We've got a brand that sells toys online and wants a battery-powered dancing robot for the gift season, about 100,000 a year. It should stand on a table or hard floor and play music with its eyes and hands flashing. It should swing its arms and slide its feet apart about once a second. At least every ten seconds the whole robot should spin on the spot, at one turn a second or faster. It has to look like a sturdy armoured robot in three or so colours. They'll sell it at around $25, so I need it under $7 ex works, packed.

Their big worry is returns. Children will hold it still in mid-dance, push it down and force its limbs, and none of that may break it or put its moves out of step. It has to survive a one metre drop in its own carton. Packed with its arms down it must fit 200 x 90 x 230 mm (wide, deep, high), and weigh under 500 g with cells. It runs on ordinary AA cells at 4.5 V, draws about 2 W and should last four hours a set. It must meet EN 71-1: plan on a 90 N pull on anything a child can grip and 110 N of pressure, no small parts coming off, and cells that can't be reached without a tool.

The maker is a normal toy factory with the usual neighbours: spraying and pad printing, die casting, moulding in most plastics and soft grades, presswork, springs, turned and headed parts, circuit assembly, and a market full of stock motors, switches and speakers. Show me how you'd build it, and be straight about what still needs testing.

The designer's answer:

## What the dance asks for

There are three motions: limbs once a second, a spin, and a change between standing and spinning. I plan for a 390 g robot with cells, an estimate.

- **Feet:** at a 30° spread each wheel stands 28 mm outside its hip. Half the weight, 1.9 N, then asks 54 mN m of the hip to close the leg. At the 500 g limit it is 69 mN m.
- **Arms:** about 23 g each with the mass 43 mm out when raised, so 10 mN m.
- **Abuse:** 90 N on a hand or boot, 110 N on the head, and a child who stops any motion at any moment.

## How a standing robot spins

| Option | Verdict |
|---|---|
| Powered wheels in the feet | The drive must pass through two swinging hips |
| Turning waist | Only the upper half spins, and the waist must carry leads and limb drive |
| Pedestal pushed down between the feet | Chosen: lifts the whole robot and turns under it |

The pedestal is 40.8 mm across. That leaves 1 mm to each closed sole as it passes, so it can hardly grow. It rests 12.5 mm above the floor; a full spread lowers the body by 8 mm and leaves 4.5 mm, but only about 1 mm at the third spread, when the cam already pushes. A 17 mm stroke lifts the wheels 4.5 mm clear. A 5° tilt takes 3 mm of that at the wheels, 34 mm out.

## One motor or three

Separate motors for limbs, spin and lift need three gear trains, drivers and position sensing to stay in step. At $7 that loses. One brushed 130 motor (9,000 rpm, 1 mN m) runs all the time, and gears fix the timing:

- **Crank:** 10:36, 11:49, 15:45 and 10:30 make 144:1, so 62 rpm. Torque is 1 mN m × 144 × 0.9⁴ = 95 mN m.
- **Spin:** the crank wheel drives a 10-tooth pinion and a 20-tooth crown wheel, which gives 94 rpm. A 4 mm square shaft slides through the crown.
- **Lift:** 17:51 and 9:24 turn a cam once in 7.7 s. Its 80° dwell holds the pedestal fully down for 1.7 s.

The loads take turns. On its wheels the robot needs at most 2 × 54 / 13.9 × 4 = 31 mN m at the crank for the legs, before friction. On the pedestal the legs hang free, and spinning takes about 38 mN m (25 at the pedestal, an estimate, × 1.5). The cam lifts 3.8 N of robot against 2 N of return spring. At its steepest, 10.9 mm per radian, that is 63 mN m before friction, or 8 at the crank.

## Limbs and gears that give way

The crank's pin, at 4 mm radius, moves a yoke 8 mm up and down. The yoke moves a slider through a spring that lies in a window of each. Four pins on the slider work hips and shoulders.

The spring is compressed 5.5 mm at 1.8 N/mm, so it gives at 10 N either way. Each hip then gets 5 N × 13.9 mm = 69 mN m with legs closed, and 92 at full spread, where 54 is needed. A forced limb compresses the spring by 8.7 mm more at most, to about 25 N. The arms are only pushed up and fall by their own weight, so a child can lift them freely.

Two ramp clutches guard the rest. The main one should slip at 0.15 to 0.19 N m at the crank when the pedestal is held. The lift's should slip at 0.17 to 0.21 N m at the cam when the robot is pushed down. The lift clutch has three ramps, so one click is exactly one crank turn and the cam keeps time with the legs. The crank, spin and cam stages carry the highest torques and have module 0.75, the others 0.5.

In the dwell the cam can't be pushed back. 110 N then goes to its two 5.2 mm journals, each about 2.1 mm long: 55 / (5.2 × 2.1) = 5 MPa, which ABS bearings can take, as they yield at about 40.

## Pieces, colours and processes

At 100,000 a year, moulding wins for every plastic piece. Each colour is its own piece, so nothing needs spraying for its main colour; this also serves the price. Main walls are 1.6 mm, and body and limbs split at one plane so that their moulds open front to back.

| Pieces | Material | Process and what it asks |
|---|---|---|
| Shells, trim, limb halves, soles, pedestal, gearbox | ABS | Moulded; draft, cored bosses |
| Visor, eye diffuser, hand domes | PC | Moulded; black, milky, clear |
| Gears, cam, crank, yoke, slider, links, wheels | Acetal | Moulded; runs greased on ABS and steel |
| Ears with horns | TPU | Moulded; they bend instead of snapping |
| Tyres | TPE | Moulded, stretched over the rims |
| Pedestal pad | Rubber | Die cut |
| Pedestal shaft, crank shaft, wheel axles | Steel | Cold headed |
| Springs | Music or stainless wire | Coiled |
| Cell contacts | Nickel-plated steel | Stamped, tabs bent over |
| Main and lamp boards | FR4 | Machine placed |

The left ear carries the headset's boom in one piece, so there is no small part to pull off.

Each limb hangs on an acetal blade of H section, 9 mm wide and 10 mm deep fore and aft, with a section modulus of 113 mm³. With 90 N fore or aft on the boot, 17 mm above the floor, the lever to the blade's weakest section is 45 mm: 4,070 / 113 = 36 MPa. At the sole's lower edge it is 47 MPa, and at the tip of a hand 52, against acetal's yield of about 65. A blade 8 mm deep has only 73 mm³ and would reach 81 MPa there. All this is bending alone: a pull at the hand's tip also passes 15 mm beside the blade's line and twists it. Bending, twist and the notch at the hub have to be added up, and the blades widened if the sum nears yield. The blades reach 4 mm in front of the seam and 6 mm behind it, as the hand leads have no room to give in front. The ball slots, the upper arms and the 16 mm screws through the blades are sized to fit them; the ABS posts and slots still need their own sum for this pull.

## Cells, leads and sound

Three AA cells stand side by side in the back and balance the gears and toes in front. Motor, switch, speaker, screws and gear axles are stock parts. The main board sits in the head with the eye LEDs. Supply, motor, speaker and hands use different plug series, so no plug fits a wrong socket. The two hand plugs are alike.

The hand leads pass close to each shoulder pivot. A fork on the gearbox and a post in the forearm grip them, with a bow of slack between. Supply and speaker leads have a spare turn and a half, so the back can lie beside the front while it is plugged in.

## Building and opening it

1. Build the gearbox as a unit: cam and pedestal spindle from behind, motor and gears from the front, then crank and board. A pin through the cam cover sets the cam to the crank.
2. Close arms and legs round their contents.
3. Glue visor, crest, belly panel and chest armour to the front shell, and screw in the gearbox.
4. Hang shoulder caps and limbs on their posts, legs spread to pass the pedestal, and push in the ears. Add yoke, slider, spring and retaining plate.
5. Plug in the back and close it with eight screws.

Gearbox, limbs and slider go in from behind, and the same eight screws open the body for repair. Glued trim doesn't come off whole. The cell door has one captive screw.

## Check against the brief

- **Colours:** met, with cream, grey and black pieces.
- **Music and lights:** speaker, boards and leads have their places; the circuit with its sound chip and LEDs is still to be designed.
- **Packed size:** met, 174 x 78 x 208 mm in 200 x 90 x 230, which leaves the carton 6 mm front and back.
- **Mass under 500 g:** met on the 390 g estimate; weigh the first samples.
- **Step rate, spin interval and speed:** met by the ratios at the motor's rated speed: 62 a minute, 7.7 s, 94 rpm. All three slow down as the cells run flat, which is to be tested. Below 77% of that speed, at roughly 3.5 V, the interval passes ten seconds, so worn cells miss it and the lift has to be geared faster.
- **4.5 V:** met, three 1.5 V cells in series. **2 W:** 4.5 V × 0.5 A = 2.25 W, slightly over; the cut to 0.375 A below would make it 1.7 W, to be tested. **Four hours:** missed; 0.5 A for four hours is 2 Ah, and an alkaline AA gives only about 1.5 to 2 Ah at that current, which lasts three to four hours. The average must come down to 1.5 Ah / 4 h = 0.375 A. Trials have to find a 130 motor that draws less at this load and speed yet still slips the main clutch, which may cost more, and then how far lamps and music can be turned down.
- **Held, pushed or forced:** spring and clutches are sized for it. Slip torques depend on grease and are to be tested.
- **EN 71-1 pull and pressure:** to be tested, first with fore-and-aft pulls at the sole's lower edge and the hands' tips, where the blades bear 47 and 52 MPa before twist and yield at about 65.
- **No small parts, and loudness:** not shown. Stretch alone holds the tyres, and glue the trim and hand domes; whatever 90 N pulls off must be trapped or moulded on. The music has to be measured against EN 71-1 too.
- **Cells behind a tool:** met, a screw and two tabs hold the door.
- **Carton drop:** to be tested.
- **Under $7:** not costed, so not shown; parts, labour, tools and packing must be priced before release. One motor, no sensors and moulded-in colour serve it; 54 moulded shapes work against it in tooling.

Weak spots still open: play in the hips can use up most of the 1 mm beside the pedestal, and balance on the pad relies on an estimated centre of mass. The tolerances there and under the pad must be summed, with tighter hips, a smaller pedestal or a later cam rise if they don't fit, and the centre of mass worked out from the model.

The model doesn't yet have the measures that lower the current.

design.py (build123d, millimetres) builds the pieces and their assembly, and ends with product, the parts list, where each made piece names the folder of its shop programs. Its other words: bodies: what moves as one, the first standing still; joins: how the copies of a body hold; joints: a tree, each at 0 in the pose drawn; holds_by: the pair that keeps a setting, or hand, or load; stops: copies that meet at the end of a range; loops: pins that close a linkage; couples: gears, screws, belts and cables; followers: pushed along until they touch; springs: their two ends; cables: drawn only; order: each copy with the way it comes from, and how far; show: about six seconds of the product at work; set: formed after fitting; along: threaded on before the wire is fixed; window: a spring in windows of both bodies; yearly: how many are made in a year; spec: the ratings, loads, sizes and flows of such a product; turn: leaves its place by turning; drives: what moves each axis. Part 1 of 3:

FILE: design.py
"""Dancing toy robot: one motor swings the arms and legs, and spins the body on a pedestal that a cam pushes down."""

import math
from functools import cache

from build123d import *


FRONT, REAR = -1, 1  # the two sides of the seam, which is the plane y = 0
WALL = 1.6
GAP = 0.15  # between a trim piece and what it lies on
GATE_ROOM = 0.5  # over what is left of a mould's gate
LAYER = WALL + GAP
DRAFT, PIN_DRAFT = 1.0, 0.7
LEAD = 0.4  # the chamfer that leads a pin, journal or spigot into its hole
FAR = 50  # beyond the skin, front or back

# Axes, as (x, z) on the robot's left; all but the pedestal's lie along y
SHOULDER = (47, 125)
HIP = (27, 66)
AXLE = (28.5, 12)
ARM_SWING, LEG_SWING, LIFT = 35, 30, 17

# Smooth bodies: how full the section is in front and behind, then rows of (z, half width, depth in front, depth behind, middle x)
HELMET = ((2.4, 2.4), (137, 16, 15, 15), (141.5, 23.5, 21.5, 21.5), (145, 27.7, 25, 25), (151, 32.9, 29, 29), (158, 35.9, 31.3, 31.3),
          (167, 36.9, 32.3, 32.3), (177, 36.1, 31.2, 31.2), (186, 33.1, 28, 28), (193, 28, 23.5, 23.5), (199, 20, 16.8, 16.8), (202.3, 11, 9.2, 9.2),
          (203.4, 3, 2.5, 2.5))
RIDGE = ((3.4, 3.4), (181, 13.4, 26.4, 23.4), (186, 13.1, 30.1, 25.6), (190.4, 12.7, 30, 26), (195.7, 12.1, 27, 23.8), (201.3, 11.3, 20.7, 18.5),
         (205.4, 10.6, 13.3, 12), (207.3, 9, 7, 6.5), (208, 6, 3.5, 3.5))
TORSO = ((2.9, 3), (77, 32.6, 24.8, 25), (83, 33.4, 25.5, 25.7), (91, 34.4, 26.9, 26.7), (99, 36.2, 28.8, 27.6), (107, 40.2, 30, 28.2),
         (116, 41.8, 30, 28.2), (127, 39.8, 28, 26.8), (134.5, 34.6, 25.3, 24.2), (139.3, 26.3, 22.6, 21.6), (145.5, 19, 18.7, 18))
PELVIS = ((2.4, 2.8), (41, 5, 4.5, 4.5), (42.7, 11.3, 10.3, 10.3), (46, 17.5, 15.7, 15.7), (52.5, 24.6, 21.2, 21.2), (60, 29.3, 24.6, 24.6),
          (69, 32.4, 26.5, 26.3), (77, 34.2, 27.3, 26.9), (84, 34.8, 27.3, 27))
SHIN = ((2.7, 2.7), (28, 17, 16.8, 16.8, 39.9), (36, 17.1, 17, 17, 39.3), (44, 16, 16.4, 16.4, 37.9), (52, 14.6, 15.3, 15.3, 36.5),
        (58, 13.2, 13.8, 13.8, 35.3), (64, 11, 11.3, 11.3, 33.8), (70, 7.5, 7, 7, 32))
BOOT = ((2.7, 3.4), (8, 20, 39.8, 35.5, 42), (13, 19.7, 39.8, 35.3, 41.8), (18, 18.6, 38.6, 34, 41.2), (22.3, 17, 34.3, 30.3, 40.5),
        (25.3, 15.3, 27, 24.3, 39.9), (27, 13.4, 18.5, 17.2, 39.6), (27.6, 12, 11, 10.5, 39.5))
ANKLE = ((2.7, 2.7), (20, 14.2, 14.2, 14.2, 39.7), (27, 14.5, 14.5, 14.5, 39.6), (34, 14.7, 14.6, 14.6, 39.5))
SHOULDER_R, HIP_R, HIP_DEPTH = 17, 13.6, 18.5
BELT_Z, SHIN_Z, BOOT_Z = 81.5, 30.5, 9.5

# Outlines seen from the front are corners (x, z, radius); a half outline is the +x side, from the bottom up
VISOR = ((0, 146.8, 60), (28.4, 150.5, 13), (27.7, 180, 13), (0, 183.3, 60))
VISOR_EDGE_Y = -16.8
MOUTH = ((13.6, 141.9, 1.5), (13.6, 146, 3), (8, 154.6, 3))
MOUTH_SLOTS = ((4, 150.8), (6, 147.5))  # half length, z
MOUTH_NOTCH, MOUTH_PITCH = (1.9, 144.2), 9  # half width, top
EYE, EYE_RADII, EYE_SPLIT = (13.5, 166), (2.6, 4.1, 6.7), 2.8  # dot, ring inside, ring outside
CHEEK_LINE = (166.2, 168)
KNURL, KNURL_PITCH = (20.4, 190.3), (2.7, 4.4)
BROW = ((15.2, 178, 4.5), (19.4, 197), (20, 207))
VENT = ((5.8, 189.2, 1.2), (4.1, 205.5, 1.2))
VENT_STEPS = ((-28.9, 188.9), (-28.4, 192.2), (-26.6, 193), (-25.7, 196.5), (-23.4, 197.2), (-21.8, 200), (-19.2, 200.7), (-17.5, 203),
              (-14.2, 203.6), (-11.5, 206.1), (-9, 206.1), (-9, 204.5), (-16.3, 200.6), (-21, 197.1), (-24.2, 193), (-26.9, 188.9))  # (y, z)
ARMOUR = ((0, 117.5, 15), (21, 94.8, 7), (30.5, 94.8, 9), (46, 105), (46, 141.2), (23, 141.2), (11, 124.6, 19))
ARMOUR_LINES = (((20, 119.7, 37), (32.6, 137.5)), ((19, 113.8, 55), (38.8, 128.6)))
BELLY = ((40, BELT_Z + GATE_ROOM), (40, 103), (19.5, 103, 2), (18.5, 124, 5), (23.8, 139.4))
BELLY_PLATE = ((16.8, 82.7), (12.4, 90, 9), (19, 104), (12, 113))
OVALS = ((96.8, 1.6), (99.6, 2.3))  # lower edge, height over the panel
GRILLE, GRILLE_RIBS = ((10, 85, 1), (9.3, 95.2, 8.2)), (87, 89.8, 92.6)
STUD, STUD_D, STUD_Y = (29.7, 90.4), 8, -23
BADGE, BADGE_Y = ((0, 60.3, 1), (12.2, 68.3, 1), (12.2, 77.8, 1)), -30
PLAQUE, BADGE_BED = ((0, 62.2, 0.5), (10.6, 69, 0.5), (11, 75.8, 0.5)), ((0, 56.6, 1.2), (15.9, 68.2, 4), (15.9, 79, 1.2))
KEEL = ((40.3, 8.2, 5, 1.8), (42, 9.3, 9.8, 2.2), (46, 10.2, 16.2, 2.4), (52, 11.2, 21.5, 2.5), (59, 12, 24.7, 2.4),
        (66, 12.4, 26.1, 2))  # z, half width, depth, crease
DUMMY_SCREW, DUMMY_D = (18.2, 62.5), 8.2
CAP_LINE = ((39.9, 128.2), (46.5, 135.6, 8), (57.5, 128.9, 7), (68, 128.9))
CAP_REST = ((68, 147), (36, 147), (31.5, 141), (31.5, 137.4), (35.3, 134.8))
BEAD = ((-10, 2.7), (10, 2.7), (30, 2.7), (48, 2.9), (64, 4.9), (79, 7), (91, 7.3), (103, 5.9),
        (114, 3.2))  # degrees round the ball, height over its middle
KNOB_D, KNOB_Z = 8.8, 144.3
EAR_Z, EAR_R, EAR_SEAT, EAR_X = 167, 15, 34.8, 42.6
EAR_WALL, EAR_DIMPLE = 2.4, (4, 0.6)
EAR_TAB, EAR_PEG_D, EAR_PEGS = (3, 17), 3.6, ((29.6, EAR_Z - 4.3), (29.6, EAR_Z + 4.3))  # the tab's section, and the pegs that it hangs on
HORN = ((40.6, 174, 6), (36.7, 202.8, 2.6))  # root and tip: outer x, z, half width
EAR_BACK = ((20, 140), (EAR_SEAT + 0.1, 140), (EAR_SEAT + 0.1, 182.6), (33.1, 187.8), (33.1, 215), (20, 215))
BOOM_PATH, BOOM_TILT = ((40.2, 8), (36.3, 19), (30, 29), (20.3, 37)), 46  # (x, distance from the ear's axis); its plane tilts down from the front
BOOM_D, MIKE = 3.8, (4.5, 10)  # the microphone's size and length
KNEE_LINE = ((46.8, 29.8), (46.8, 36.5, 4), (44.6, 40, 4), (44.9, 46.5, 4.5), (31.3, 46.5, 4.5), (31.6, 40, 4), (29.3, 36.5, 4), (29.3, 29.8))
SHIN_LINES = (((43, 61), (46.5, 53.5, 20), (50.6, 45.5, 2), (50.2, 42.5, 3), (52.4, 29.8)), ((25, 48.5), (25.2, 42, 10), (26.3, 29.8)))
TOE_LINE = ((27.2, 20.4), (32, 18.6, 14), (51, 18.6, 14), (55.8, 20.4))
KNEE_DISC, KNEE_DISC_R, KNEE_DISC_TILT = (50, 51), 7, 21
TOE_TRIM = ((13.8, 1), (13.8, 10.5, 5), (11, 16.6, 3.5), (4, 15.8, 8))  # about the boot's middle
SOLE_Z, SOLE_X, TONGUE_T = 2, 42, 2.4
SOLE_RIB_T, SOLE_RIB = 1.2, ((19.3, SOLE_Z), (19.3, 8.5), (8, 13))  # about the boot's middle; it ties the tongue to both rims

# Arm: the upper arm and the cuff lean out from the vertical; profiles are corners (r, height, radius)
UPPER_LEAN, CUFF_LEAN, CUFF = 28, 8, (64.7, 76)
UPPER_ARM = ((0, -27.8), (11.3, -27.1, 3.1), (11.3, -20.9, 2), (9, -20.7), (8.8, -12), (0, -12))
FOREARM = ((0, -2.2), (18.5, -3), (18.3, 3, 20), (14.8, 16, 30), (10.6, 27.3, 6), (0, 29.5))
CUFF_SKIN = ((0, -7), (20, -7, 0.6), (20.8, -1.4), (22.2, -1.3, 1.1), (22.2, 1.3, 1.1), (20.6, 1.4), (18.6, 10, 25), (14.4, 21), (0, 21))
CUFF_MOUTH = ((-24, 8.6), (-4, 8.6, 30), (20, 24), (20, 30), (-24, 30))  # (outward, height)
DOME_R, DOME_RIM, DOME_TIP = 18.5, -3.4, -21
LAMP_BOARD_D, LAMP_BOARD_FLATS, LAMP_BOARD_W, LAMP_WIRES = 32.6, 30.6, (-1.4, -0.4), 3.6

# Pedestal
PAD_Z, PAD_T, PAD_D, PEDESTAL_R, STEM_D, STEM_TOP, FLUTES = 12.5, 1.5, 40.6, 20.4, 6, 56.6, 12
BELL = ((0, PAD_Z + PAD_T), (PEDESTAL_R, PAD_Z + PAD_T), (PEDESTAL_R - 0.1, 15.5, 2), (16.6, 24.3, 1), (12.2, 23.6), (6.6, 36, 1.8), (0, 36.4))
COLLAR_Z = (38.2, 45)
SHAFT_D, SHAFT_Z, SHAFT_STEP = 2.8, (30, 91), (3.4, 53.6)  # the shaft's knurled ends, and the step that centres the stem
SPLINE, SPLINE_D, SPLINE_Z = 4, 5.6, (56.8, 84)  # its square, across flats and corners
WHEEL_D, WHEEL_W, RIM_D, WHEEL_Y, TREADS = 24, 5, 19.6, (-19, 19), 48
AXLE_PIN = (2.5, 12.5, 4.4, 1)  # shank, its length, head, its height

# Thread-forming pan head screws: size, length, head, its height
SCREW, LIMB_SCREW, SWITCH_SCREW = (2.3, 8, 4.4, 1.9), (2.3, 16, 4.4, 1.9), (2, 6, 3.8, 1.65)
PILOT, SWITCH_PILOT, CLEAR, BOSS_D, FLOOR = 1.8, 1.55, 2.6, 5, 1.4
WELL_D, SLEEVE_D = 5, 7.8  # a screw's well, and the boss round it
SPIGOT = 0.9  # how far a boss enters its mate
PEG_D = 3
SEAM_SCREWS = ((19, 189.5), (11.5, 49.5))
CREST_PEG, VENT_PEG, ARMOUR_PEGS, BELLY_PEGS = (15.6, 195.2), (0, 194.7), ((28, 113), (25.5, 126)), ((14, 86.5), (9, 132))
LEG_SCREWS = ((49.5, 35.5), (46, 17))  # shin, sole

# Pivots and links
POST_D, POST_Y, HUB_D, HUB_Y = 5.6, 9.7, 10.4, (-4, 8.6)
BLADE_Y, BLADE_W, BLADE_GROOVE, BLADE_WEB = (-4, 6), 9, 2.2, 2  # deeper behind the seam, as the hands' leads pass in front
LEVER_Y, FINGER_Y = (6.6, 8.6), 4.6
WIRE_ROOM = 1.4  # in front of an arm's blade
ARM_SCREW_AT, HIP_LEAN, HIP_SCREW_AT, HIP_PEG_AT = 24, 25, 20, 27.5  # along the links, from their pivots
ARM_BLADE, HIP_BLADE = 30.5, HIP_PEG_AT + 3.4
FOREARM_SCREW = (62.3, 93)
WIRE_GRIP, GRIP_D = (-5.65, 17.2), 2.8  # in the cuff's frame: a post that squeezes the lamp's two wires against the screw's boss
# The crank moves a yoke, and the yoke the slider through a spring that lies in a window of each. It gives at 10 N, either way and at any angle of
# the crank, so no pin bears over 25 N; a limb that is forced ends on its slot in the shell
THROW, PIN_D, PIN_SLOT, OVERTRAVEL = 4, 3.6, 3.85, 0.7
SHOULDER_PIN = (SHOULDER[0] - 11.5, SHOULDER[1])
HIP_PIN = (HIP[0] - 2 * THROW / math.tan(math.radians(LEG_SWING)), HIP[1])
YOKE_HEAD, YOKE_STEM, YOKE_X, YOKE_TOP = (-16.9, 77, 3.5, 86.5), -1.6, 5.2, 126  # the head's corners; the stem's edge; the frame's half width
RELIEF_Y, RELIEF_Z, RELIEF_W = 8.7, (98.5, 122.5), 5.3  # the spring's axis, and its windows
SLIDER_X, SLIDER_WAIST, SLIDER_Z, SLIDER_Y, PLATE_Y = 20, 16.5, (62.8, 129), (9, 11), (11.3, 12.6)  # the waist passes a contact's tag
GUIDE = 3.9  # from a guide's middle to the slider's edge
PLATE_POSTS = ((SLIDER_WAIST + GUIDE, 82.5), (-SLIDER_X - GUIDE, 82.5), (SLIDER_X + GUIDE, 107.5), (-SLIDER_X - GUIDE, 107.5))

# Gearbox. Teeth (pinion, wheel): motor to crown, crown to clutch, clutch to third, third to crank, crank to lift, lift to cam, spin
TEETH = {"motor": (10, 36), "clutch": (11, 49), "third": (15, 45), "crank": (10, 30), "lift": (17, 51), "cam": (9, 24), "spin": (10, 20)}
MODULE = {stage: 0.75 if stage in ("crank", "cam", "spin") else 0.5 for stage in TEETH}  # the coarse teeth bear what the clutches let through
SHIFT, BACKLASH, PRESSURE, PINION, WHEEL = 0.3, 0.1, 20, 0, 1
# Face teeth: their height, then rows of (radius, half thickness at the foot, half way up, at the tip)
CROWN_TOOTH = {"motor": (1.1, (8.8, 0.55, 0.37, 0.22), (10, 0.7, 0.47, 0.15)),
               "spin": (1.54, (7.2, 0.78, 0.49, 0.34), (8.1, 1, 0.7, 0.3), (9.1, 1.17, 0.75, 0.17))}
CASE_T = 1.4
DECK_Y, GEAR_LID_Y, CAM_LID_Y = (-6, -4.6), -14.4, 4.6
CLUTCH_LID_Y = (-17.7, -22)
PLANES = ((-6.3, -9.1), (-9.6, -11.2), (-12.1, -13.4), (-14.4, -16.5))
# Slip clutches: y of the flange, the ramps' foot, their top and the collar, then the ramps' angle and number. Ramps, teeth, cam and square are
# greased. The main one slips at 0.15 to 0.19 N m at the crank when the pedestal is held. The lift's slips at 0.17 to 0.21 N m at the cam, which
# needs 0.1, when the robot is pushed down; each of its clicks is one turn of the crank, so the cam keeps time with the legs
MAIN_CLUTCH, LIFT_CLUTCH = (-14, -14.9, -15.4, -20.5, 45, 6), (-9.6, -10.4, -10.9, -16.2, 50, 3)
LIFT_BOSS = (13, -11.8)  # on the lift wheel, behind its ramps
COLLAR_T, STAKE_D, STAKE_STOCK = 1.2, 5, 0.22  # the staked head, and the length of sleeve that it takes
AXLE_D, GEAR_BORE, AXLE_Y = 2, 2.1, -3.5
SQUARE, CAM_SQUARE, SQUARE_GRIP = 2.5, 3.5, 0.08  # square shafts, and how much tighter their holes are
JOURNAL, CRANK_NOSE, SPIN_JOURNAL, RUNNING, PAD_H = 5.2, 4.4, 2.8, 0.15, 0.7  # journals, their play, and the pads that lengthen their bearings
SPIN_PINION_Z, CRANK_ANGLE, THIRD_ANGLE, LIFT_ANGLE, CLUTCH_ANGLE = 65.2, 126, 106, 35, 74
MOTOR_Y, MOTOR_Z = -6.85, 134  # its axis; its face
# The cam's flanks between its base circle and its dwell, as (degrees of its turn, radius). The pad stays off the floor while the legs spread three times,
# takes the robot once, and holds its wheels 4.5 mm clear
CAM_BASE, CAM_T, FOLLOWER_D, FOLLOWER_L, FOLLOWER_NOSE = 3.6, 4, 7, 10, 3.3
CAM_RISE = ((22, CAM_BASE), (40, 3.7), (60, 4.9), (80, 7.7), (100, 11.4), (120, 15.2), (140, 18.5), (155, 20.1), (170, CAM_BASE + LIFT))
CAM_FALL = ((250, CAM_BASE + LIFT), (265, 19.4), (280, 16), (300, 10.7), (320, 6.1), (340, 3.9), (360, CAM_BASE))
SETTING_HOLE = (10, 10, 2)  # from the cam's axis, and its size: a pin through cover and cam holds it while the gears go in with the crank upright
CROWN_HUB = (57.3, 62)
GEAR_ROOM = ((-7, 57.4, 3), (10.5, 57.4, 3), (12.5, 70.5, 6), (21, 79, 8), (21, 113, 6), (13.2, 124, 4), (11.5, 130, 2), (11.5, 169, 2.5),
             (-11.5, 169, 2.5), (-11.5, 130, 2), (-21.5, 125.5, 4), (-26.1, 112, 12), (-26.4, 89, 14), (-20.4, 68, 12))
CAM_ROOM = ((11.2, 57.4, 2), (11.2, 69.5, 3), (26.8, 73.5, 3), (26.8, 121.3, 5))
GEAR_LID_SCREWS = ((14, 108), (7.6, 68.6), (-17.6, 122.4), (13.6, 148))
CAM_LID_SCREWS = ((11, 75.5), (17.3, 115.7), (-17.3, 115.7))
LID_SPIGOT = 3.8
MOUNTS = ((29.6, 104), (15.5, 58.5), (16.6, 134))
LAMP_CLIP, CLIP_PIN, CLIP_GAP = (22.5, 134), 1.8, 1.6  # a fork on each upper mounting ear; its two pins squeeze a pair of leads
LAMP_BOW = ((22.8, -4.5, 128.5), (24.5, -10, 125), (29, -13.5, 122.5), (33.5, -11, 120.5), (38, -6, 118.5))  # the leads' slack below the fork
BOARD_AT, BOARD_SIZE, BOARD_Y, BOARD_PIN = (0, 165), (42, 24), -17, (0, 158)
# Sockets: pitch, length, width, height, height with the plug. Each pin-out has its own series, so no plug fits where it doesn't belong
SERIES = {"JST PH": (2, 5.9, 4.5, 6, 8), "JST XH": (2.5, 7.4, 5.75, 7, 9.8), "JST ZH": (1.5, 4.5, 3.5, 4.5, 5.6),
          "Molex PicoBlade": (1.25, 4.25, 3.2, 4.2, 5.7)}
SOCKETS = {"supply": (0, 173.5, "JST PH"), "motor": (16.5, 169.5, "JST XH"), "speaker": (-16.5, 169.5, "JST ZH"),
           "left lamp": (16.5, 158, "Molex PicoBlade"), "right lamp": (-16.5, 158, "Molex PicoBlade")}

# Cell well for three IEC LR6 (AA) cells, door, switch and speaker
CELL_D, CELL_L, CELL_PITCH, CELL_Y = 14.3, 50.3, 14.6, 21.8
WELL_X, WELL_Z, WELL_Y, WELL_T = 22.1, (75, 132), 14.5, 1.5
PACK = ((8.5, 60, 3), (25.8, 72.6, 3), (25.8, 137.2, 4))
PACK_POCKET = ((6.5, 62.3, 1), (17, 70, 1), (17, 74.5))
DOOR = ((7.6, 62.1, 2), (23.6, 73.7, 2), (23.6, 133.4, 1.5))
DOOR_Y, DOOR_SCREW, DOOR_CUP, DOOR_TAB = (29.4, 31), (0, 67.6), 27.2, 7.3
SUPPLY_VOLTS, CONTACT_T, WIRE_D = 4.5, 0.3, 0.9
CONTACT_H, CONTACT_W = 13.4, CELL_PITCH - 1.6  # from the well's floor
CONTACT_TAB, CONTACT_BEND = (3, 3.5), (1.38, 0.2)  # a tab's width and length; where it is bent over behind the floor, and its radius
CONTACT_TABS = {1: (-2,), 2: (-CELL_PITCH / 2, CELL_PITCH / 2)}  # on a plate for one cell, and for two
CONTACT_TAG, CONTACT_HOLE = (3, 6), (5, -4.6, 1.2)  # the solder tag's width and length; its hole's x, y and size
LEAD_CLIPS, LEAD_CLIP_Y = ((25.3, 86), (25.9, 100), (25.3, 114)), 15.5  # staggered notches that grip the minus lead
SWITCH_AT, SWITCH_Y, SWITCH_HOLES, SWITCH_TRAVEL = (0, 150), 18, 19, 3
SWITCH_BODY, SWITCH_PINS = (12.7, 6.7, 6.4), (4.7, 9.4)  # long, wide, deep; the pins' pitch, and their reach from its face
SPEAKER_AT, SPEAKER_D, SPEAKER_Y, SPEAKER_PAD = (0, 172), 27, 25.5, (2, 9.7, 3.5)


# ---------------------------------------------------------------- shapes that many pieces use

def tan(degrees):
    return math.tan(math.radians(degrees))


def polar(centre, radius, degrees):
    return centre[0] + radius * math.cos(math.radians(degrees)), centre[1] + radius * math.sin(math.radians(degrees))


def at(spot, y):
    return Vector(spot[0], y, spot[1])


def pair(*spots):
    """Spots on the robot's left, and their twins on its right."""
    return [(side * s[0], *s[1:]) for s in spots for side in (1, -1)]


def symmetric(*half):
    """A whole outline from its +x half, listed from the bottom up."""
    return (*half, *((-p[0], *p[1:]) for p in half[::-1] if p[0]))


def oblong(x0, z0, x1, z1, r=0):
    return (x0, z0, r), (x1, z0, r), (x1, z1, r), (x0, z1, r)


def opposite(outline):
    return tuple((-p[0], *p[1:]) for p in outline)


def turned(outline, centre, degrees):
    """An outline drawn about (0, 0), turned and moved to centre."""
    return tuple((*polar(centre, math.hypot(*p[:2]), degrees + math.degrees(math.atan2(p[1], p[0]))), *p[2:]) for p in outline)


def path(outline, grow=0.0):
    """Lines (two points) and arcs (three) round an outline of corners (x, z, radius), grown outward."""
    points = [Vector(*p[:2]) for p in outline]
    hand = math.copysign(1, sum(a.cross(b).Z for a, b in zip(points, points[1:] + points[:1])))
    corners = []
    for k, p in enumerate(points):
        u, v = (p - points[k - 1]).normalized(), (points[(k + 1) % len(points)] - p).normalized()
        turn = math.atan2(u.cross(v).Z, u.dot(v))
        out = Vector(u.Y + v.Y, -u.X - v.X).normalized() * hand
        p, r = p + out * (grow / math.cos(turn / 2)), outline[k][2] if len(outline[k]) > 2 else 0
        if r:
            r = max(r + grow * math.copysign(1, turn * hand), 0.15)
            leg = r * math.tan(abs(turn) / 2)
            corners.append([p - u * leg, p + (v - u).normalized() * (r / math.cos(turn / 2) - r), p + v * leg])
        else:
            corners.append([p])
    runs = []
    for corner, following in zip(corners, corners[1:] + corners[:1]):
        runs += [corner] * (len(corner) > 1) + [[corner[-1], following[0]]]
    return [[(p.X, p.Y) for p in run] for run in runs]


def contour(outline, y, grow=0.0):
    return Wire([(Edge.make_line if len(run) == 2 else Edge.make_three_point_arc)(*(at(p, y) for p in run)) for run in path(outline, grow)])


def prism(outline, y0, y1, grow=0.0, draft=DRAFT):
    """An outline in the x-z plane drawn out from y0 to y1; it narrows on the way by the draft."""
    if not draft:
        return Solid.extrude(Face(contour(outline, y0, grow)), (0, y1 - y0, 0))
    return Solid.make_loft([contour(outline, y0, grow), contour(outline, y1, grow - abs(y1 - y0) * tan(draft))], ruled=True)


def post(spot, d, y0, y1, draft=PIN_DRAFT):
    """A round post or core pin along y, d across at y0; it narrows toward y1 by the draft."""
    base, length = Plane(at(spot, y0), x_dir=(0.6, 0, 0.8), z_dir=(0, y1 - y0, 0)), abs(y1 - y0)
    return Solid.make_cone(d / 2, d / 2 - length * tan(draft), length, base) if draft else Solid.make_cylinder(d / 2, length, base)


def nosed(spot, d, y0, y1, draft=PIN_DRAFT, lead=LEAD):
    """A post whose tip at y1 is chamfered."""
    shank = post(spot, d, y0, y1, draft)
    return shank.chamfer(lead, None, [min(shank.edges().filter_by(GeomType.CIRCLE), key=lambda rim: abs(rim.arc_center.Y - y1))])


def funnel(spot, d, y, way, lead=LEAD):
    """The cutter for the chamfer at the mouth y of a hole, d across, that runs on toward way."""
    return post(spot, d + 2 * lead, y, y + way * (lead + 0.1), 45)


def block(x0, x1, y0, y1, z0, z1):
    return Solid.make_box(abs(x1 - x0), abs(y1 - y0), abs(z1 - z0), Plane((min(x0, x1), min(y0, y1), min(z0, z1))))


def spun(profile, side=0, grow=0.0):
    """A profile of corners (r, z, radius), first and last on the axis, turned about z: all round, or on one side of the seam."""
    runs = path(profile, grow)[:-1]
    runs[0][0], runs[-1][-1] = (0, runs[0][0][1]), (0, runs[-1][-1][1])
    rim = Wire([(Edge.make_line if len(run) == 2 else Edge.make_three_point_arc)(*(at(p, 0) for p in run))
                for run in (*runs, (runs[-1][-1], runs[0][0]))])
    return Solid.revolve(Face(rim), 180 if side else 360, Axis((0, 0, 0), (0, 0, side or 1)))


def upright(d, z0, z1, x=0.0, y=0.0):
    return Solid.make_cylinder(d / 2, z1 - z0, Plane((x, y, z0)))


def both(first, *others):
    """What several solids have in common."""
    for other in others:
        first = Compound(first.intersect(other).solids())
    return first


def less(first, *others):
    return Compound(first.cut(*others).solids())


@cache
def sections(shape, side, inset, count=22):
    """Even sections (z, x0, x1, depth, lean) on a fair curve through a smooth body's rows, moved inward by inset."""
    rows = [(r[0], r[1] - (r[4:] or (0,))[0], r[1] + (r[4:] or (0,))[0], r[2 if side == FRONT else 3]) for r in shape[1:]]
    steps = [math.hypot(b[0] - a[0], max(abs(v - u) for u, v in zip(a[1:], b[1:]))) for a, b in zip(rows, rows[1:])]
    rates = [[(v - u) / h for u, v in zip(a, b)] for a, b, h in zip(rows, rows[1:], steps)]
    inner = [[(p * k + q * h) / (h + k) for p, q in zip(a, b)] for a, b, h, k in zip(rates, rates[1:], steps, steps[1:])]
    slopes = [[1.5 * p - 0.5 * q for p, q in zip(rates[0], inner[0])], *inner, [1.5 * p - 0.5 * q for p, q in zip(rates[-1], inner[-1])]]
    out = []
    for i in range(count):
        s, k = i * sum(steps) / (count - 1), 0
        while k < len(steps) - 1 and s > steps[k]:
            s, k = s - steps[k], k + 1
        t, h = s / steps[k], steps[k]
        ends = list(zip(rows[k], rows[k + 1], slopes[k], slopes[k + 1]))
        z, *reach = [(1 + 2 * t) * (1 - t) ** 2 * a + t * (1 - t) ** 2 * h * p + t * t * (3 - 2 * t) * b + t * t * (t - 1) * h * q
                     for a, b, p, q in ends]
        rise, *spread = [6 * t * (1 - t) * (b - a) / h + (1 - t) * (1 - 3 * t) * p + t * (3 * t - 2) * q for a, b, p, q in ends]
        slants = [v / rise for v in spread]
        mean = sum(slants) / 3
        shift = inset * mean / math.hypot(1, mean)
        left, right, depth = (v + m * shift - inset * math.hypot(1, m) for v, m in zip(reach, slants))
        out.append((z + shift, -left, right, depth, tan(1.5) * depth * min(math.hypot(1, slants[1]), 4)))
    return out


def half_section(z, x0, x1, depth, lean, full, side):
    """A curve from seam to seam, between an ellipse (full = 2) and a box; it leans in from the seam for draft."""
    points = []
    for k in range(11):
        c, s = math.cos(k * math.pi / 10), abs(math.sin(k * math.pi / 10)) * (k < 10)
        size = (abs(c) ** full + s ** full) ** (1 / full)
        points.append(Vector((x0 + x1) / 2 + ((x1 - x0) / 2 - lean * s / size) * c / size, side * depth * s / size, z))
    return Edge.make_spline(points, [Vector(-lean, way * side * depth, 0) * (math.pi / 10) for way in (1, -1)], parameters=list(range(11)),
                            scale=False)


@cache
def hull(shape, side, inset=0.0):
    """The half of a smooth body on one side of the seam, with its skin moved inward by inset."""
    skin = Shell.make_loft([Wire([half_section(*row, shape[0][side == REAR], side)]) for row in sections(shape, side, inset)]).face()
    edges = skin.edges().sort_by(Axis.Z)
    chords = [Edge.make_line(edge @ 0, edge @ 1) for edge in (edges[0], edges[3])]
    flats = [Face(Wire(rim)) for rim in ([edges[0], chords[0]], [edges[3], chords[1]], [edges[1], chords[0], edges[2], chords[1]])]
    return Solid(Shell([skin, *flats])).fix()


def skin_y(shape, side, spot, inset=0.0):
    """Where a smooth body's skin lies at (x, z)."""
    rows, full = sections(shape, side, inset, 90), shape[0][side == REAR]
    a, b = next((two for two in zip(rows, rows[1:]) if two[1][0] >= spot[1]), rows[-2:])
    t = min(max((spot[1] - a[0]) / (b[0] - a[0]), 0), 1)
    _, x0, x1, depth, lean = (u + (v - u) * t for u, v in zip(a, b))
    share = 1
    for _ in range(3):
        share = max(1 - abs((2 * spot[0] - x0 - x1) / (x1 - x0 - 2 * lean * share)) ** full, 0.01) ** (1 / full)
    return side * depth * share


def bevelled(shape, side, outline, *levels):
    """A cutter along y whose flank is bevelled where it passes a smooth body's skin. Levels (inset, grow) run from the inside out."""
    def ring(grow, depth):
        edges = []
        for run in path(outline, grow):
            flat = (Edge.make_line if len(run) == 2 else Edge.make_three_point_arc)(*(at(p, 0) for p in run))
            edges.append(Edge.make_spline([at((p.X, p.Z), depth((p.X, p.Z))) for p in (flat @ (k / 3) for k in range(4))], parameters=[0, 1, 2, 3]))
        return Wire(edges)
    rings = [ring(grow, lambda spot: skin_y(shape, side, spot, inset)) for inset, grow in levels]
    ease = math.copysign(0.3, levels[-1][1] - levels[0][1])
    return Solid.make_loft([ring(levels[0][1] - ease, lambda spot: -side), *rings, ring(levels[-1][1] + ease, lambda spot: side * FAR)], ruled=True)


def ball(centre, radius, side):
    """Half of the ball round a shoulder."""
    profile = Face(Wire([Edge.make_three_point_arc((0, 0, -radius), (radius, 0, 0), (0, 0, radius)),
                         Edge.make_line((0, 0, radius), (0, 0, -radius))]))
    return Solid.revolve(profile, 180, Axis((0, 0, 0), (0, 0, side))).rotate(Axis.Y, math.copysign(20, centre[0])).translate(at(centre, 0))


def hip_ball(centre, inset, side):
    """Half of the egg round a hip."""
    r, depth = HIP_R - inset, HIP_DEPTH - inset
    inward = -math.copysign(1, centre[0])
    arc = Edge.make_bezier((inward * r, 0, 0), (inward * r, side * depth, 0), (0, side * depth, 0), weights=[1, math.sqrt(0.5), 1])
    profile = Face(Wire([arc, Edge.make_line(arc @ 1, (0, 0, 0)), Edge.make_line((0, 0, 0), arc @ 0)]))
    return Solid.revolve(profile, 360, Axis.Y).translate(at(centre, 0))


def boss(spot, y, side, d=BOSS_D, shape=post):
    """A boss that is d across at its tip y and grows toward the wall on that side."""
    return shape(spot, d + 2 * abs(side * FAR - y) * tan(PIN_DRAFT), side * FAR, y)


def spigot(spot):
    """The tip of a front half's boss, which enters its mate across the seam."""
    return nosed(spot, BOSS_D - 0.05, -1, SPIGOT, 0, 0.3)


def pilot(spot, y0, y1, d=PILOT):
    """The cored hole of a thread-forming screw, from its mouth at y0."""
    return post(spot, d + 0.1, y0, y1, 0.6)


def screw_well(spot, y, socket=0.0):
    """Cutters for a screw that goes in from the back, through a floor that begins at y; a socket takes the mating boss."""
    cutters = [boss(spot, y + FLOOR, REAR, WELL_D), post(spot, CLEAR, y - 1, y + FLOOR + 1, 0)]
    return cutters + [post(spot, socket + GAP, y - 2, y, 0), funnel(spot, socket + GAP, y - SPIGOT, REAR, 0.3)] if socket else cutters


def groove(shape, outline, depth=0.6, inset=0.0, flare=0.5):
    """A cutter that sinks an outline into a smooth body's front, with flanks that open by flare."""
    cutter = bevelled(shape, FRONT, outline, (inset + depth + 0.2, 0), (inset - 0.2, flare)) if flare else prism(outline, 1, -FAR, draft=0)
    return less(cutter, hull(shape, FRONT, inset + depth))


def vee(shape, line, inset=0.0, width=1.3, depth=0.6):
    """A cutter for a panel line: a V that follows an open line of corners over a smooth body's front."""
    runs = [run for run in path(line)[:-1]]
    track = Wire([(Edge.make_line if len(run) == 2 else Edge.make_three_point_arc)(*(at(p, 0) for p in run)) for run in runs])
    count = round(track.length / 1.5)
    rails = [[], [], []]
    for k in range(count + 1):
        p, across = track @ (k / count), (track % (k / count)).cross(Vector(0, 1, 0))
        for rail, q, level in zip(rails, (p - across * width, p, p + across * width), (-depth, depth, -depth)):
            rail.append(at((q.X, q.Z), skin_y(shape, FRONT, (q.X, q.Z), inset + level)))
    edges = [Edge.make_spline(rail, parameters=list(range(count + 1))) for rail in rails]
    flanks = [Face.make_surface_from_curves(a, b) for a, b in zip(edges, edges[1:] + edges[:1])]
    return Solid(Shell([*flanks, *(Face(Wire.make_polygon([rail[k] for rail in rails])) for k in (0, -1))])).fix()


def above(z, side, draft=DRAFT):
    """All that lies over a ledge at z, which rises away from the seam for draft."""
    return prism(oblong(-80, z, 80, 230), -side, side * FAR, tan(draft), draft)


def below(z, side):
    return prism(oblong(-80, 0, 80, z), -side, side * FAR, tan(DRAFT))


# ---------------------------------------------------------------- body shells

def cap_outline(x):
    """Where a shoulder cap takes the place of the ball's top."""
    return CAP_LINE + CAP_REST if x > 0 else opposite(CAP_LINE + CAP_REST)


def body_forms(side, depth):
    """The forms that make up one side of the body, depth under its skin. In front the torso lies one layer deeper, under the belly panel."""
    forms = [both(hull(HELMET, side, depth), prism(oblong(-EAR_SEAT, 120, EAR_SEAT, 220), -side, side * FAR, -depth)),
             hull(TORSO, side, depth + LAYER * (side == FRONT)), both(hull(PELVIS, side, depth), below(BELT_Z - depth, side))]
    forms += [ball(c, SHOULDER_R - depth, side) for c in pair(SHOULDER)] + [hip_ball(c, depth, side) for c in pair(HIP)]
    return forms + [hull(RIDGE, REAR, depth)] if side == REAR else forms + [keel(depth), *badge(depth)]


def keel(inset):
    """The creased strip that runs from the badge under the pelvis."""
    rings = [Wire.make_polygon([(x, y, z + inset * (k < 2) * (1 - k / 2))
                                for x, y in ((-w + inset, 0), (-w + inset + 0.5, inset - d), (0, inset - d - crease), (w - inset - 0.5, inset - d),
                                             (w - inset, 0))])
             for k, (z, w, d, crease) in enumerate(KEEL)]
    strip = both(Solid.make_loft([ring.translate((0, 0.5, 0)) for ring in rings]), block(-20, 20, -FAR, 0, 30, 80))
    return less(strip, prism(symmetric(*BADGE_BED), -FAR, -10, inset + 1.6)) if inset else strip


def badge(inset):
    """The five-sided pad on the pelvis, with its plaque."""
    pad = prism(symmetric(*BADGE), BADGE_Y + 9, BADGE_Y + inset, 9 * tan(8) - 1.05 * inset, 8)
    return [pad] if inset else [pad, prism(symmetric(*PLAQUE), BADGE_Y, BADGE_Y - 0.5, 0.2, 20)]


def badge_bed():
    """The sunk field round the badge; its bevel ends the keel in a V."""
    return less(bevelled(PELVIS, FRONT, symmetric(*BADGE_BED), (0.8, -0.8), (-2.8, 1.4)), hull(PELVIS, FRONT, 0.6), *badge(0))


def swing_slot(pivot, first, last, side, room=0.4):
    """The slot in a ball through which a link swings, between two angles from the vertical. Its ends stop the link."""
    spots = [polar(pivot, 24, -90 + math.copysign(1, pivot[0]) * (first + (last - first) * k / 3)) for k in range(4)]
    grow = 0.6 if side == REAR else 0.2  # the blade reaches further back, where the ball is narrower
    return prism((pivot, *spots), -side, BLADE_Y[side == REAR] + side * room, grow, 3)


def seam_openings(side):
    """What a shell leaves open: shoulder tops, slots for the links and the ears' tabs, and the bore for the pedestal's stem."""
    cutters = [prism(cap_outline(x), -side, side * FAR, draft=0) for x in (1, -1)]
    cutters += [swing_slot(c, UPPER_LEAN - 19, UPPER_LEAN + ARM_SWING + 19, side, WIRE_ROOM if side == FRONT else 0.4) for c in pair(SHOULDER)]
    cutters += [swing_slot(c, HIP_LEAN - 24, HIP_LEAN + LEG_SWING + 24, side) for c in pair(HIP)]
    if side == FRONT:  # these notches pinch the soft tabs, so the ears stay while the back is lowered
        cutters += [block(x, 1.2 * x, 1, -EAR_TAB[0], EAR_Z - EAR_TAB[1] / 2 + 0.1, EAR_Z + EAR_TAB[1] / 2 - 0.1) for x in (32.5, -32.5)]
    return cutters + [upright(STEM_D + 0.6, 30, 50)]


def beads(side):
    """The round bead under each shoulder cap."""
    def bead(sign):
        x, z = SHOULDER
        spots = [Vector(sign * (x + (SHOULDER_R - 0.2) * math.cos(a := math.radians(turn)) * (c := math.sqrt(1 - (rise / SHOULDER_R) ** 2))),
                        side * (SHOULDER_R - 0.2) * math.sin(a) * c, z + rise) for turn, rise in BEAD]
        line = Edge.make_spline(spots)
        return both(Solid.sweep(Face(Wire.make_circle(1, Plane(line @ 0, x_dir=(0, 0, 1), z_dir=line % 0))), Wire([line])),
                    block(-80, 80, 0, side * FAR, 100, 150))
    return [bead(1), bead(-1)]


def stem_collar(side):
    return spun(((0, COLLAR_Z[0]), (4.5, COLLAR_Z[0], 0.5), (4.9, COLLAR_Z[1]), (0, COLLAR_Z[1])), side)


def visor_window():
    return bevelled(HELMET, FRONT, symmetric(*VISOR), (1.9, -0.2), (-0.4, 2.6))


def knurl():
    """Diamond pockets on both temples."""
    dx, dz = KNURL_PITCH
    spots = [(KNURL[0] + i * dx / 2, KNURL[1] + k * dz / 2)
             for i, k in ((-2, -2), (0, -2), (2, -2), (-1, -1), (1, -1), (3, -1), (0, 0), (2, 0), (4, -2), (1, 1), (-1, 1), (0, 2))]
    diamonds = [prism(((x, z - 1.6), (x + 1, z), (x, z + 1.6), (x - 1, z)), -1, -FAR, draft=0) for x, z in pair(*spots)]
    return less(Compound(diamonds), hull(HELMET, FRONT, 0.6))


@cache
def make_front_shell():
    with BuildPart() as room:
        for form in body_forms(FRONT, WALL):
            add(form)
        add([boss(s, 1, FRONT) for s in pair(*SEAM_SCREWS)] + [boss(s, DECK_Y[0], FRONT) for s in pair(*MOUNTS)], mode=Mode.SUBTRACT)
        for pivot, seat in ((SHOULDER, HUB_Y[0] - 2), (HIP, HUB_Y[0] - 0.2)):
            for s in pair(pivot):  # pivot post, with two ribs whose ends carry the hub
                add([boss(s, 1, FRONT, POST_D - 0.1), prism(turned(oblong(-0.6, -4.4, 0.6, 4.4), s, 0), -20, seat, 0.15, PIN_DRAFT)],
                    mode=Mode.SUBTRACT)
    with BuildPart() as shell:
        for form in body_forms(FRONT, 0):
            add(form)
        add([*beads(FRONT), stem_collar(FRONT)])
        add([visor_window(), knurl(), badge_bed()], mode=Mode.SUBTRACT)
        add([groove(HELMET, oblong(x, CHEEK_LINE[0], 1.3 * x, CHEEK_LINE[1]), flare=0) for x in (29, -29)], mode=Mode.SUBTRACT)
        # mouth guard with its two slots and three notches
        slots = [oblong(-w, z - 0.5, w, z + 0.5, 0.45)
                 for w, z in MOUTH_SLOTS] + [oblong(x - MOUTH_NOTCH[0], 140, x + MOUTH_NOTCH[0], MOUTH_NOTCH[1], 0.8)
                                             for x in (-MOUTH_PITCH, 0, MOUTH_PITCH)]
        guard = both(hull(HELMET, FRONT, -1.3), bevelled(HELMET, FRONT, symmetric(*MOUTH), (0.5, 0.3), (-1.7, -0.6)),
                     block(-20, 20, -FAR, -12, 135, 160))
        add(less(guard, *[groove(HELMET, slot, 1, -1.3, 0.7) for slot in slots]))
        # dummy screws on the pelvis
        for s in pair(DUMMY_SCREW):
            normal = Vector(math.copysign(0.35, s[0]), -1, -0.17)
            place = Plane(at(s, skin_y(PELVIS, FRONT, s)), x_dir=normal.cross(Vector(math.copysign(1, s[0]), 0, 1)), z_dir=normal)
            r = DUMMY_D / 2
            add(place * spun(((0, -3.4), (r + 1.95, -3.4), (r - 0.3, 1.3, 0.4), (r - 1, 1.3, 0.4), (r - 1.6, 0.4), (0, 0.7))))
            add(place * prism(((-0.3, -0.1), (0.3, -0.1), (0.9, 0.9), (-0.9, 0.9)), -2.2, 2.2, draft=0).rotate(Axis.Z, 90), mode=Mode.SUBTRACT)
        add(room.part, mode=Mode.SUBTRACT)
        add(seam_openings(FRONT)[:2], mode=Mode.SUBTRACT)
        add([less(cutter, boss(s, 2, FRONT, POST_D + 3.6)) for cutter, s in zip(seam_openings(FRONT)[2:6], pair(SHOULDER, HIP))]
            + seam_openings(FRONT)[6:], mode=Mode.SUBTRACT)
        add([nosed(s, POST_D - 0.15, -1, POST_Y) for s in pair(SHOULDER, HIP)] + [spigot(s) for s in pair(*SEAM_SCREWS)])
        add([pilot(s, POST_Y, -7) for s in pair(SHOULDER, HIP)], mode=Mode.SUBTRACT)
        add([pilot(s, SPIGOT, skin_y(shape, FRONT, s, WALL + 1)) for shape, spot in zip((HELMET, PELVIS), SEAM_SCREWS) for s in pair(spot)],
            mode=Mode.SUBTRACT)
        add([pilot(s, DECK_Y[0], skin_y(PELVIS, FRONT, s, WALL + 0.5) if s[1] < BELT_Z else skin_y(TORSO, FRONT, s, LAYER + WALL + 0.5))
             for s in pair(*MOUNTS)], mode=Mode.SUBTRACT)
        add([post(s, PEG_D + 0.1, -6, -FAR, 0) for s in (*pair(CREST_PEG, *ARMOUR_PEGS, *BELLY_PEGS), VENT_PEG)], mode=Mode.SUBTRACT)
    return shell.part


def well_outline():
    return oblong(-WELL_X, WELL_Z[0], WELL_X, WELL_Z[1], 0.5)


def well_box(grow, y=FAR):
    """The cell well grown by grow, widening toward the back."""
    return prism(well_outline(), y, WELL_Y - grow, grow + (y - WELL_Y + grow) * tan(0.5), 0.5)


def speaker_holes():
    return [SPEAKER_AT] + [polar(SPEAKER_AT, r, 360 * k / n) for r, n in ((4.5, 6), (9, 12)) for k in range(n)]


def switch_screws():
    return pair((SWITCH_AT[0] + SWITCH_HOLES / 2, SWITCH_AT[1]))


def contact_tags():
    """Where the two end contacts' tags pass the well's floor: plus, minus."""
    x = CELL_PITCH + CONTACT_HOLE[0]
    return (-x, WELL_Z[1] - CONTACT_T / 2), (x, WELL_Z[0] + CONTACT_T / 2)


def contact_slots():
    """The slots in the well's floor for the contacts' tabs and tags; the upper end is the lower one turned half round."""
    spots = [CELL_PITCH + CONTACT_HOLE[0], CELL_PITCH + CONTACT_TABS[1][0], *(x - CELL_PITCH / 2 for x in CONTACT_TABS[2])]
    half = CONTACT_TAB[0] / 2 + 0.2
    return [block(way * x - half, way * x + half, 10, WELL_Y + 1, z, z + way) for x in spots for z, way in zip(WELL_Z, (1, -1))]


def contact_lips():
    """Lips that hold the contacts' edges upright: full height beside the springs, low where a cell's shoulder passes."""
    (low, high), middle, edge = (WELL_Z[0] + 1.6, WELL_Z[1] - 1.6), CELL_PITCH / 2, WELL_X - 0.2
    tall = [oblong(x0, z - 0.5, x1, z + 0.5) for x0, x1, z in
            ((edge - 1.7, edge + 1, low), (1.7 - edge, -edge - 1, low), (middle + 0.2, middle + 1.7, low), (-middle + 0.2, -middle + 1.7, high))]
    short = [oblong(x - 1.6, z - 0.6, x + 1.6, z + 0.6) for x, z in pair((middle, low), (middle, high), (edge, high))]
    return ([prism(outline, WELL_Y - 0.5, 27.4, 0.11, 0.5) for outline in tall]
            + [prism(outline, WELL_Y - 0.5, WELL_Y + 2.6, draft=0) for outline in short])


@cache
def make_rear_shell():
    with BuildPart() as room:
        for form in body_forms(REAR, WALL):
            add(form)
        add(prism(symmetric(*PACK_POCKET), 15, DOOR_Y[0] - WALL))
        add(prism(oblong(-21, 131, 21, 135.8, 1), 15, DOOR_Y[0]))
        add([prism(oblong(x - 3.2, z - 3.4, x + 3.2, z + 3.4), 6, SLIDER_Y[1] + 0.9) for x, z in pair(SHOULDER_PIN)])  # room for the slider's tips
        add(well_box(WELL_T), mode=Mode.SUBTRACT)
        for x, z in LEAD_CLIPS:
            rib = prism(oblong(WELL_X + 1, z - 0.5, 45, z + 0.5), 28, LEAD_CLIP_Y - 1.5, 0.14, 0.55)
            add(less(rib, block(x - 0.5, x + 0.5, 10, LEAD_CLIP_Y + 0.5, z - 1, z + 1)), mode=Mode.SUBTRACT)
        add([boss(s, 0, REAR, SLEEVE_D) for s in pair(*SEAM_SCREWS)]
            + [boss(s, POST_Y - SPIGOT, REAR, SLEEVE_D) for s in pair(SHOULDER, HIP)], mode=Mode.SUBTRACT)
        add([boss(s, SWITCH_Y, REAR, 4.4) for s in switch_screws()]
            + [boss(s, -1, REAR, EAR_PEG_D) for s in pair(*EAR_PEGS)], mode=Mode.SUBTRACT)
        add([prism(oblong(x, z - 0.6, 1.2 * x, z + 0.6), 20, 0.2, 0.23, PIN_DRAFT) for x, z in pair(*EAR_PEGS)],
            mode=Mode.SUBTRACT)  # ribs that tie the ears' pegs to the wall
        add([boss(DOOR_SCREW, 18.4, REAR), boss(DOOR_SCREW, 25, REAR, 10.6)], mode=Mode.SUBTRACT)
        ring = less(boss(SPEAKER_AT, SPEAKER_Y - 2.5, REAR, SPEAKER_D + 2.8), post(SPEAKER_AT, SPEAKER_D + 0.3, 20, SPEAKER_Y),
                    post(SPEAKER_AT, SPEAKER_D - 1.8, 21, FAR + 1))
        add(ring, mode=Mode.SUBTRACT)
    with BuildPart() as shell:
        for form in body_forms(REAR, 0):
            add(form)
        add([*beads(REAR), stem_collar(REAR), prism(symmetric(*PACK), 12, DOOR_Y[1], 0.33)])
        add(room.part, mode=Mode.SUBTRACT)
        add(seam_openings(REAR), mode=Mode.SUBTRACT)
        add([nosed(s, EAR_PEG_D - 0.05, 1, -2 * EAR_TAB[0], lead=0.8) for s in pair(*EAR_PEGS)])
        for s in pair(*SEAM_SCREWS):
            add(screw_well(s, SPIGOT, BOSS_D), mode=Mode.SUBTRACT)
        for s in pair(SHOULDER, HIP):
            add(screw_well(s, POST_Y, POST_D - 0.3), mode=Mode.SUBTRACT)
        # cell well, with the door's seat, the windows for its tabs and the seat of its screw
        add([well_box(0), prism(symmetric(*DOOR), DOOR_Y[0], FAR, GAP, 0)], mode=Mode.SUBTRACT)
        add([block(x - 3.2, x + 3.2, 27.6, DOOR_Y[0], WELL_Z[1] - 1, 135) for x in (DOOR_TAB, -DOOR_TAB)], mode=Mode.SUBTRACT)
        add([post(DOOR_SCREW, 7.8, DOOR_CUP - 0.5, FAR, 0), pilot(DOOR_SCREW, DOOR_CUP, 19.4)], mode=Mode.SUBTRACT)
        add([prism(oblong(x - 0.7, WELL_Z[0] + 1.1, x + 0.7, WELL_Z[1] - 1.1), WELL_Y - 0.5, WELL_Y + 2.8)
             for x in (CELL_PITCH / 2, -CELL_PITCH / 2)])
        add(contact_lips())
        add([prism(oblong(x - 0.6, z - 1.2, x + 0.6, z + 1.2), WELL_Y - 0.5, 27.4, draft=PIN_DRAFT)
             for x, z in zip((CELL_PITCH / 2, -CELL_PITCH / 2), WELL_Z)])  # keep the contacts apart
        add(contact_slots(), mode=Mode.SUBTRACT)
        # speaker holes and the switch's slot
        add([post(s, 1.8, 26, FAR, 0) for s in speaker_holes()]
            + [pilot(s, SWITCH_Y, SWITCH_Y + 7, SWITCH_PILOT) for s in switch_screws()], mode=Mode.SUBTRACT)
        add(prism(oblong(-5, SWITCH_AT[1] - 3, 5, SWITCH_AT[1] + 3, 1), 22, FAR, draft=0), mode=Mode.SUBTRACT)
    return shell.part


# ---------------------------------------------------------------- head trim

def eye_marks(grow):
    """Dot and two ring arcs of each eye, as bars along y."""
    dot, inner, outer = EYE_RADII
    marks = []
    for s in pair(EYE):
        ring = less(post(s, 2 * (outer + grow), -10, -FAR, 0), post(s, 2 * (inner - grow), 0, -FAR, 0),
                    block(-FAR, FAR, 0, -FAR, s[1] - EYE_SPLIT / 2 + grow, s[1] + EYE_SPLIT / 2 - grow))
        marks += [post(s, 2 * (dot + grow), -10, -FAR, 0), *ring.solids()]
    return marks


def make_visor():
    with BuildPart() as visor:
        add(hull(HELMET, FRONT, WALL + 0.1))
        add(prism(symmetric(*VISOR), -FAR, 1, 2.8), mode=Mode.INTERSECT)
        add([hull(HELMET, FRONT, 2 * WALL), block(-FAR, FAR, VISOR_EDGE_Y, 1, 140, 190)], mode=Mode.SUBTRACT)
        add(eye_marks(0.1), mode=Mode.SUBTRACT)
    return visor.part


def make_eye_diffuser():
    """A milky plate behind the visor; its eyes stand through the visor and carry the light out."""
    with BuildPart() as diffuser:
        add(both(hull(HELMET, FRONT, 2 * WALL + 0.1), prism(oblong(-22.2, EYE[1] - 8.6, 22.2, EYE[1] + 8.6, 8), -10, -FAR, draft=0)))
        add(both(Compound(eye_marks(0)), hull(HELMET, FRONT, WALL - 0.1)))
        add(hull(HELMET, FRONT, 2 * WALL + 1.3), mode=Mode.SUBTRACT)
    return diffuser.part


def pegs(shape, spots, root, tip):
    """Pegs that grow from the inside of a trim piece, whose wall lies at the inset root."""
    return both(Compound([boss(s, skin_y(shape, FRONT, s, tip), FRONT, PEG_D - 0.15, nosed) for s in spots]), hull(shape, FRONT, root))

def make_crest():
    with BuildPart() as crest:
        add(both(hull(HELMET, FRONT, -2.2), bevelled(HELMET, FRONT, symmetric(*BROW), (0, 0.3), (-2.6, -0.6))))
        add(hull(RIDGE, FRONT))
        add(hull(RIDGE, FRONT, WALL), mode=Mode.SUBTRACT)
        add(hull(HELMET, FRONT, -GAP), mode=Mode.SUBTRACT)
        add([prism(symmetric(*VENT), -5, -FAR, 0.1), prism(oblong(-3.3, 203, 3.3, 212), -FAR, -10.5, 0.7)], mode=Mode.SUBTRACT)
        add(pegs(HELMET, pair(CREST_PEG), -1.2, 2.6))
    return crest.part


def make_crest_insert():
    with BuildPart() as insert:
        with BuildSketch(Plane.YZ):
            Polygon(*VENT_STEPS, align=None)
        extrude(amount=8, both=True)
        add(prism(symmetric(*VENT), -5, -FAR), mode=Mode.INTERSECT)
        add(nosed(VENT_PEG, PEG_D + 0.05, -24.6, -16.5))
    return insert.part


def ear_dome(inset):
    """The dome of the left ear, about the x axis."""
    profile = ((0, 30), (EAR_R + 0.3, 30), (EAR_R, 36.3, 2.5), (8, EAR_X, 13), (0, EAR_X))
    return spun(profile, grow=-inset).rotate(Axis.Z, 40).rotate(Axis.Y, 90).translate((0, 0, EAR_Z))


def boom_plane():
    """x across, y outward from the ear's axis."""
    outward = Vector(0, -math.cos(math.radians(BOOM_TILT)), -math.sin(math.radians(BOOM_TILT)))
    return Plane((0, 0, EAR_Z), x_dir=(1, 0, 0), z_dir=Vector(1, 0, 0).cross(outward))


def boom_line():
    """The boom's stalk, from its sleeve to its tip, in the boom's plane."""
    root, sleeve, bend, tip = (Vector(*p) for p in BOOM_PATH)
    return Edge.make_spline([sleeve + (root - sleeve).normalized(), bend, tip], [sleeve - root, tip - bend + Vector(-2, -1)])


def boom():
    """Sleeve, stalk and microphone."""
    (root, sleeve), line = (Vector(*p) for p in BOOM_PATH[:2]), boom_line()
    tube = lambda d, track: Solid.sweep(Face(Wire.make_circle(d / 2, Plane(track @ 0, x_dir=(0, 0, 1), z_dir=track % 0))), Wire([track]))
    step = 1 - MIKE[1] / line.length
    forms = [Solid.make_cone(2.2, 2.7, (sleeve - root).length, Plane(root, x_dir=(0, 0, 1), z_dir=sleeve - root)),
             tube(BOOM_D, line.trim(0, step + 0.05)), tube(MIKE[0], line.trim(step, 1))]
    return [boom_plane() * form for form in forms]


def horn():
    """A blade that tapers to its tip and toward its outer face; the tip slopes outward."""
    rings = [Wire.make_polygon([(32, -w, z + drop / 4), (x, -0.7 * w, z - drop), (x, 0.7 * w, z - drop), (32, w, z + drop / 4)])
             for (x, z, w), drop in zip(HORN, (0, 2.4))]
    return Solid.make_loft(rings, ruled=True)


def ear(*extras):
    """The left ear in soft plastic, so that its horn bends and doesn't break."""
    (thick, wide), (dimple, depth) = EAR_TAB, EAR_DIMPLE
    with BuildPart() as tab:  # the seam traps it
        with BuildSketch(Plane.YZ.offset(EAR_X - 1.4)):
            with Locations((-thick / 2, EAR_Z)):
                Rectangle(thick, wide)
        extrude(amount=EAR_PEGS[0][0] - EAR_X - 3.2, taper=0.5)
        chamfer(tab.faces().sort_by(Axis.X)[0].edges(), 0.6)
        add([post(s, EAR_PEG_D + 0.2, 1, -thick - 1, 0) for s in EAR_PEGS], mode=Mode.SUBTRACT)
    with BuildPart() as part:
        add([ear_dome(0), horn()])
        add(prism(EAR_BACK, -20, 20, draft=0), mode=Mode.SUBTRACT)
        for extra in extras:
            add(extra)
        add([ear_dome(EAR_WALL), Solid.make_cone(dimple / 2 - depth, dimple / 2, depth, Plane((EAR_X - depth, 0, EAR_Z), z_dir=(1, 0, 0)))],
            mode=Mode.SUBTRACT)
        add(less(tab.part, less(block(EAR_SEAT, 50, -20, 20, 140, 190), ear_dome(EAR_WALL / 2))))
    return part.part


def make_left_ear():
    """The headset's boom is moulded in one with it, so there is no small part to pull off."""
    return ear(*boom())


def make_right_ear():
    return mirrored(ear())


# ---------------------------------------------------------------- torso trim

def oval(bottom):
    return symmetric((0, bottom - 3.4, 19), (17.5, bottom + 7.6, 2), (0, 118, 8))


def make_belly_panel():
    """Waist band, belly plate and collar in one."""
    with BuildPart() as relief:
        add(both(hull(TORSO, FRONT, -1), bevelled(TORSO, FRONT, symmetric(*BELLY_PLATE), (0.3, 0.6), (-1.3, -0.8))))
        for bottom, height in OVALS:
            add(both(hull(TORSO, FRONT, -height), bevelled(TORSO, FRONT, oval(bottom), (0.6 - height, 0), (-0.2 - height, -0.6))))
        bars = [Solid.make_cylinder(1.3, 30, Plane((-15, skin_y(TORSO, FRONT, (0, z), 0.45), z), z_dir=(1, 0, 0))) for z in GRILLE_RIBS]
        add(less(groove(TORSO, symmetric(*GRILLE), 0.85, -1, 0.9), *bars), mode=Mode.SUBTRACT)
        add(prism(symmetric(*ARMOUR), 2, -FAR, 0.6, 0), mode=Mode.SUBTRACT)
    with BuildPart() as panel:
        add(hull(TORSO, FRONT))
        add(relief.part)
        for s in pair(STUD):
            add(post(s, STUD_D + 0.5, -5, STUD_Y))
            add(post(s, STUD_D - 1.8, STUD_Y, STUD_Y + 1, 35), mode=Mode.SUBTRACT)
            add(Solid.make_sphere(2.3, Plane(at(s, STUD_Y + 1.2), z_dir=(0, -1, 0)), angle1=0))
        add(prism(symmetric(*BELLY), -FAR, 1, FAR * tan(DRAFT)), mode=Mode.INTERSECT)
        add([hull(TORSO, FRONT, WALL), block(-30, 30, -13, 2, 130, 145)], mode=Mode.SUBTRACT)
        add([post(s, STUD_D - 3, -1, STUD_Y + 2.4) for s in pair(STUD)], mode=Mode.SUBTRACT)
        add(both(hull(TORSO, FRONT, 0.2), prism(oblong(-8, 100.5, 8, 108, 3), -1, -FAR, 0.4)), mode=Mode.SUBTRACT)  # cores out the ovals
        add(pegs(TORSO, pair(*BELLY_PEGS), WALL / 2, LAYER + WALL + 0.8))
    return panel.part


def make_chest_armour():
    with BuildPart() as armour:
        add(hull(TORSO, FRONT, -LAYER))
        add(bevelled(TORSO, FRONT, symmetric(*ARMOUR), (0.2, 0.2), (-LAYER - 0.3, -0.5)), mode=Mode.INTERSECT)
        add([vee(TORSO, opposite(line[::-1]) + line, -LAYER, 0.9) for line in ARMOUR_LINES], mode=Mode.SUBTRACT)
        add(hull(TORSO, FRONT, -GAP), mode=Mode.SUBTRACT)
        add([ball(c, SHOULDER_R + GAP, FRONT) for c in pair(SHOULDER)], mode=Mode.SUBTRACT)
        add(pegs(TORSO, pair(*ARMOUR_PEGS), -WALL / 2, LAYER + WALL + 0.8))
    return armour.part
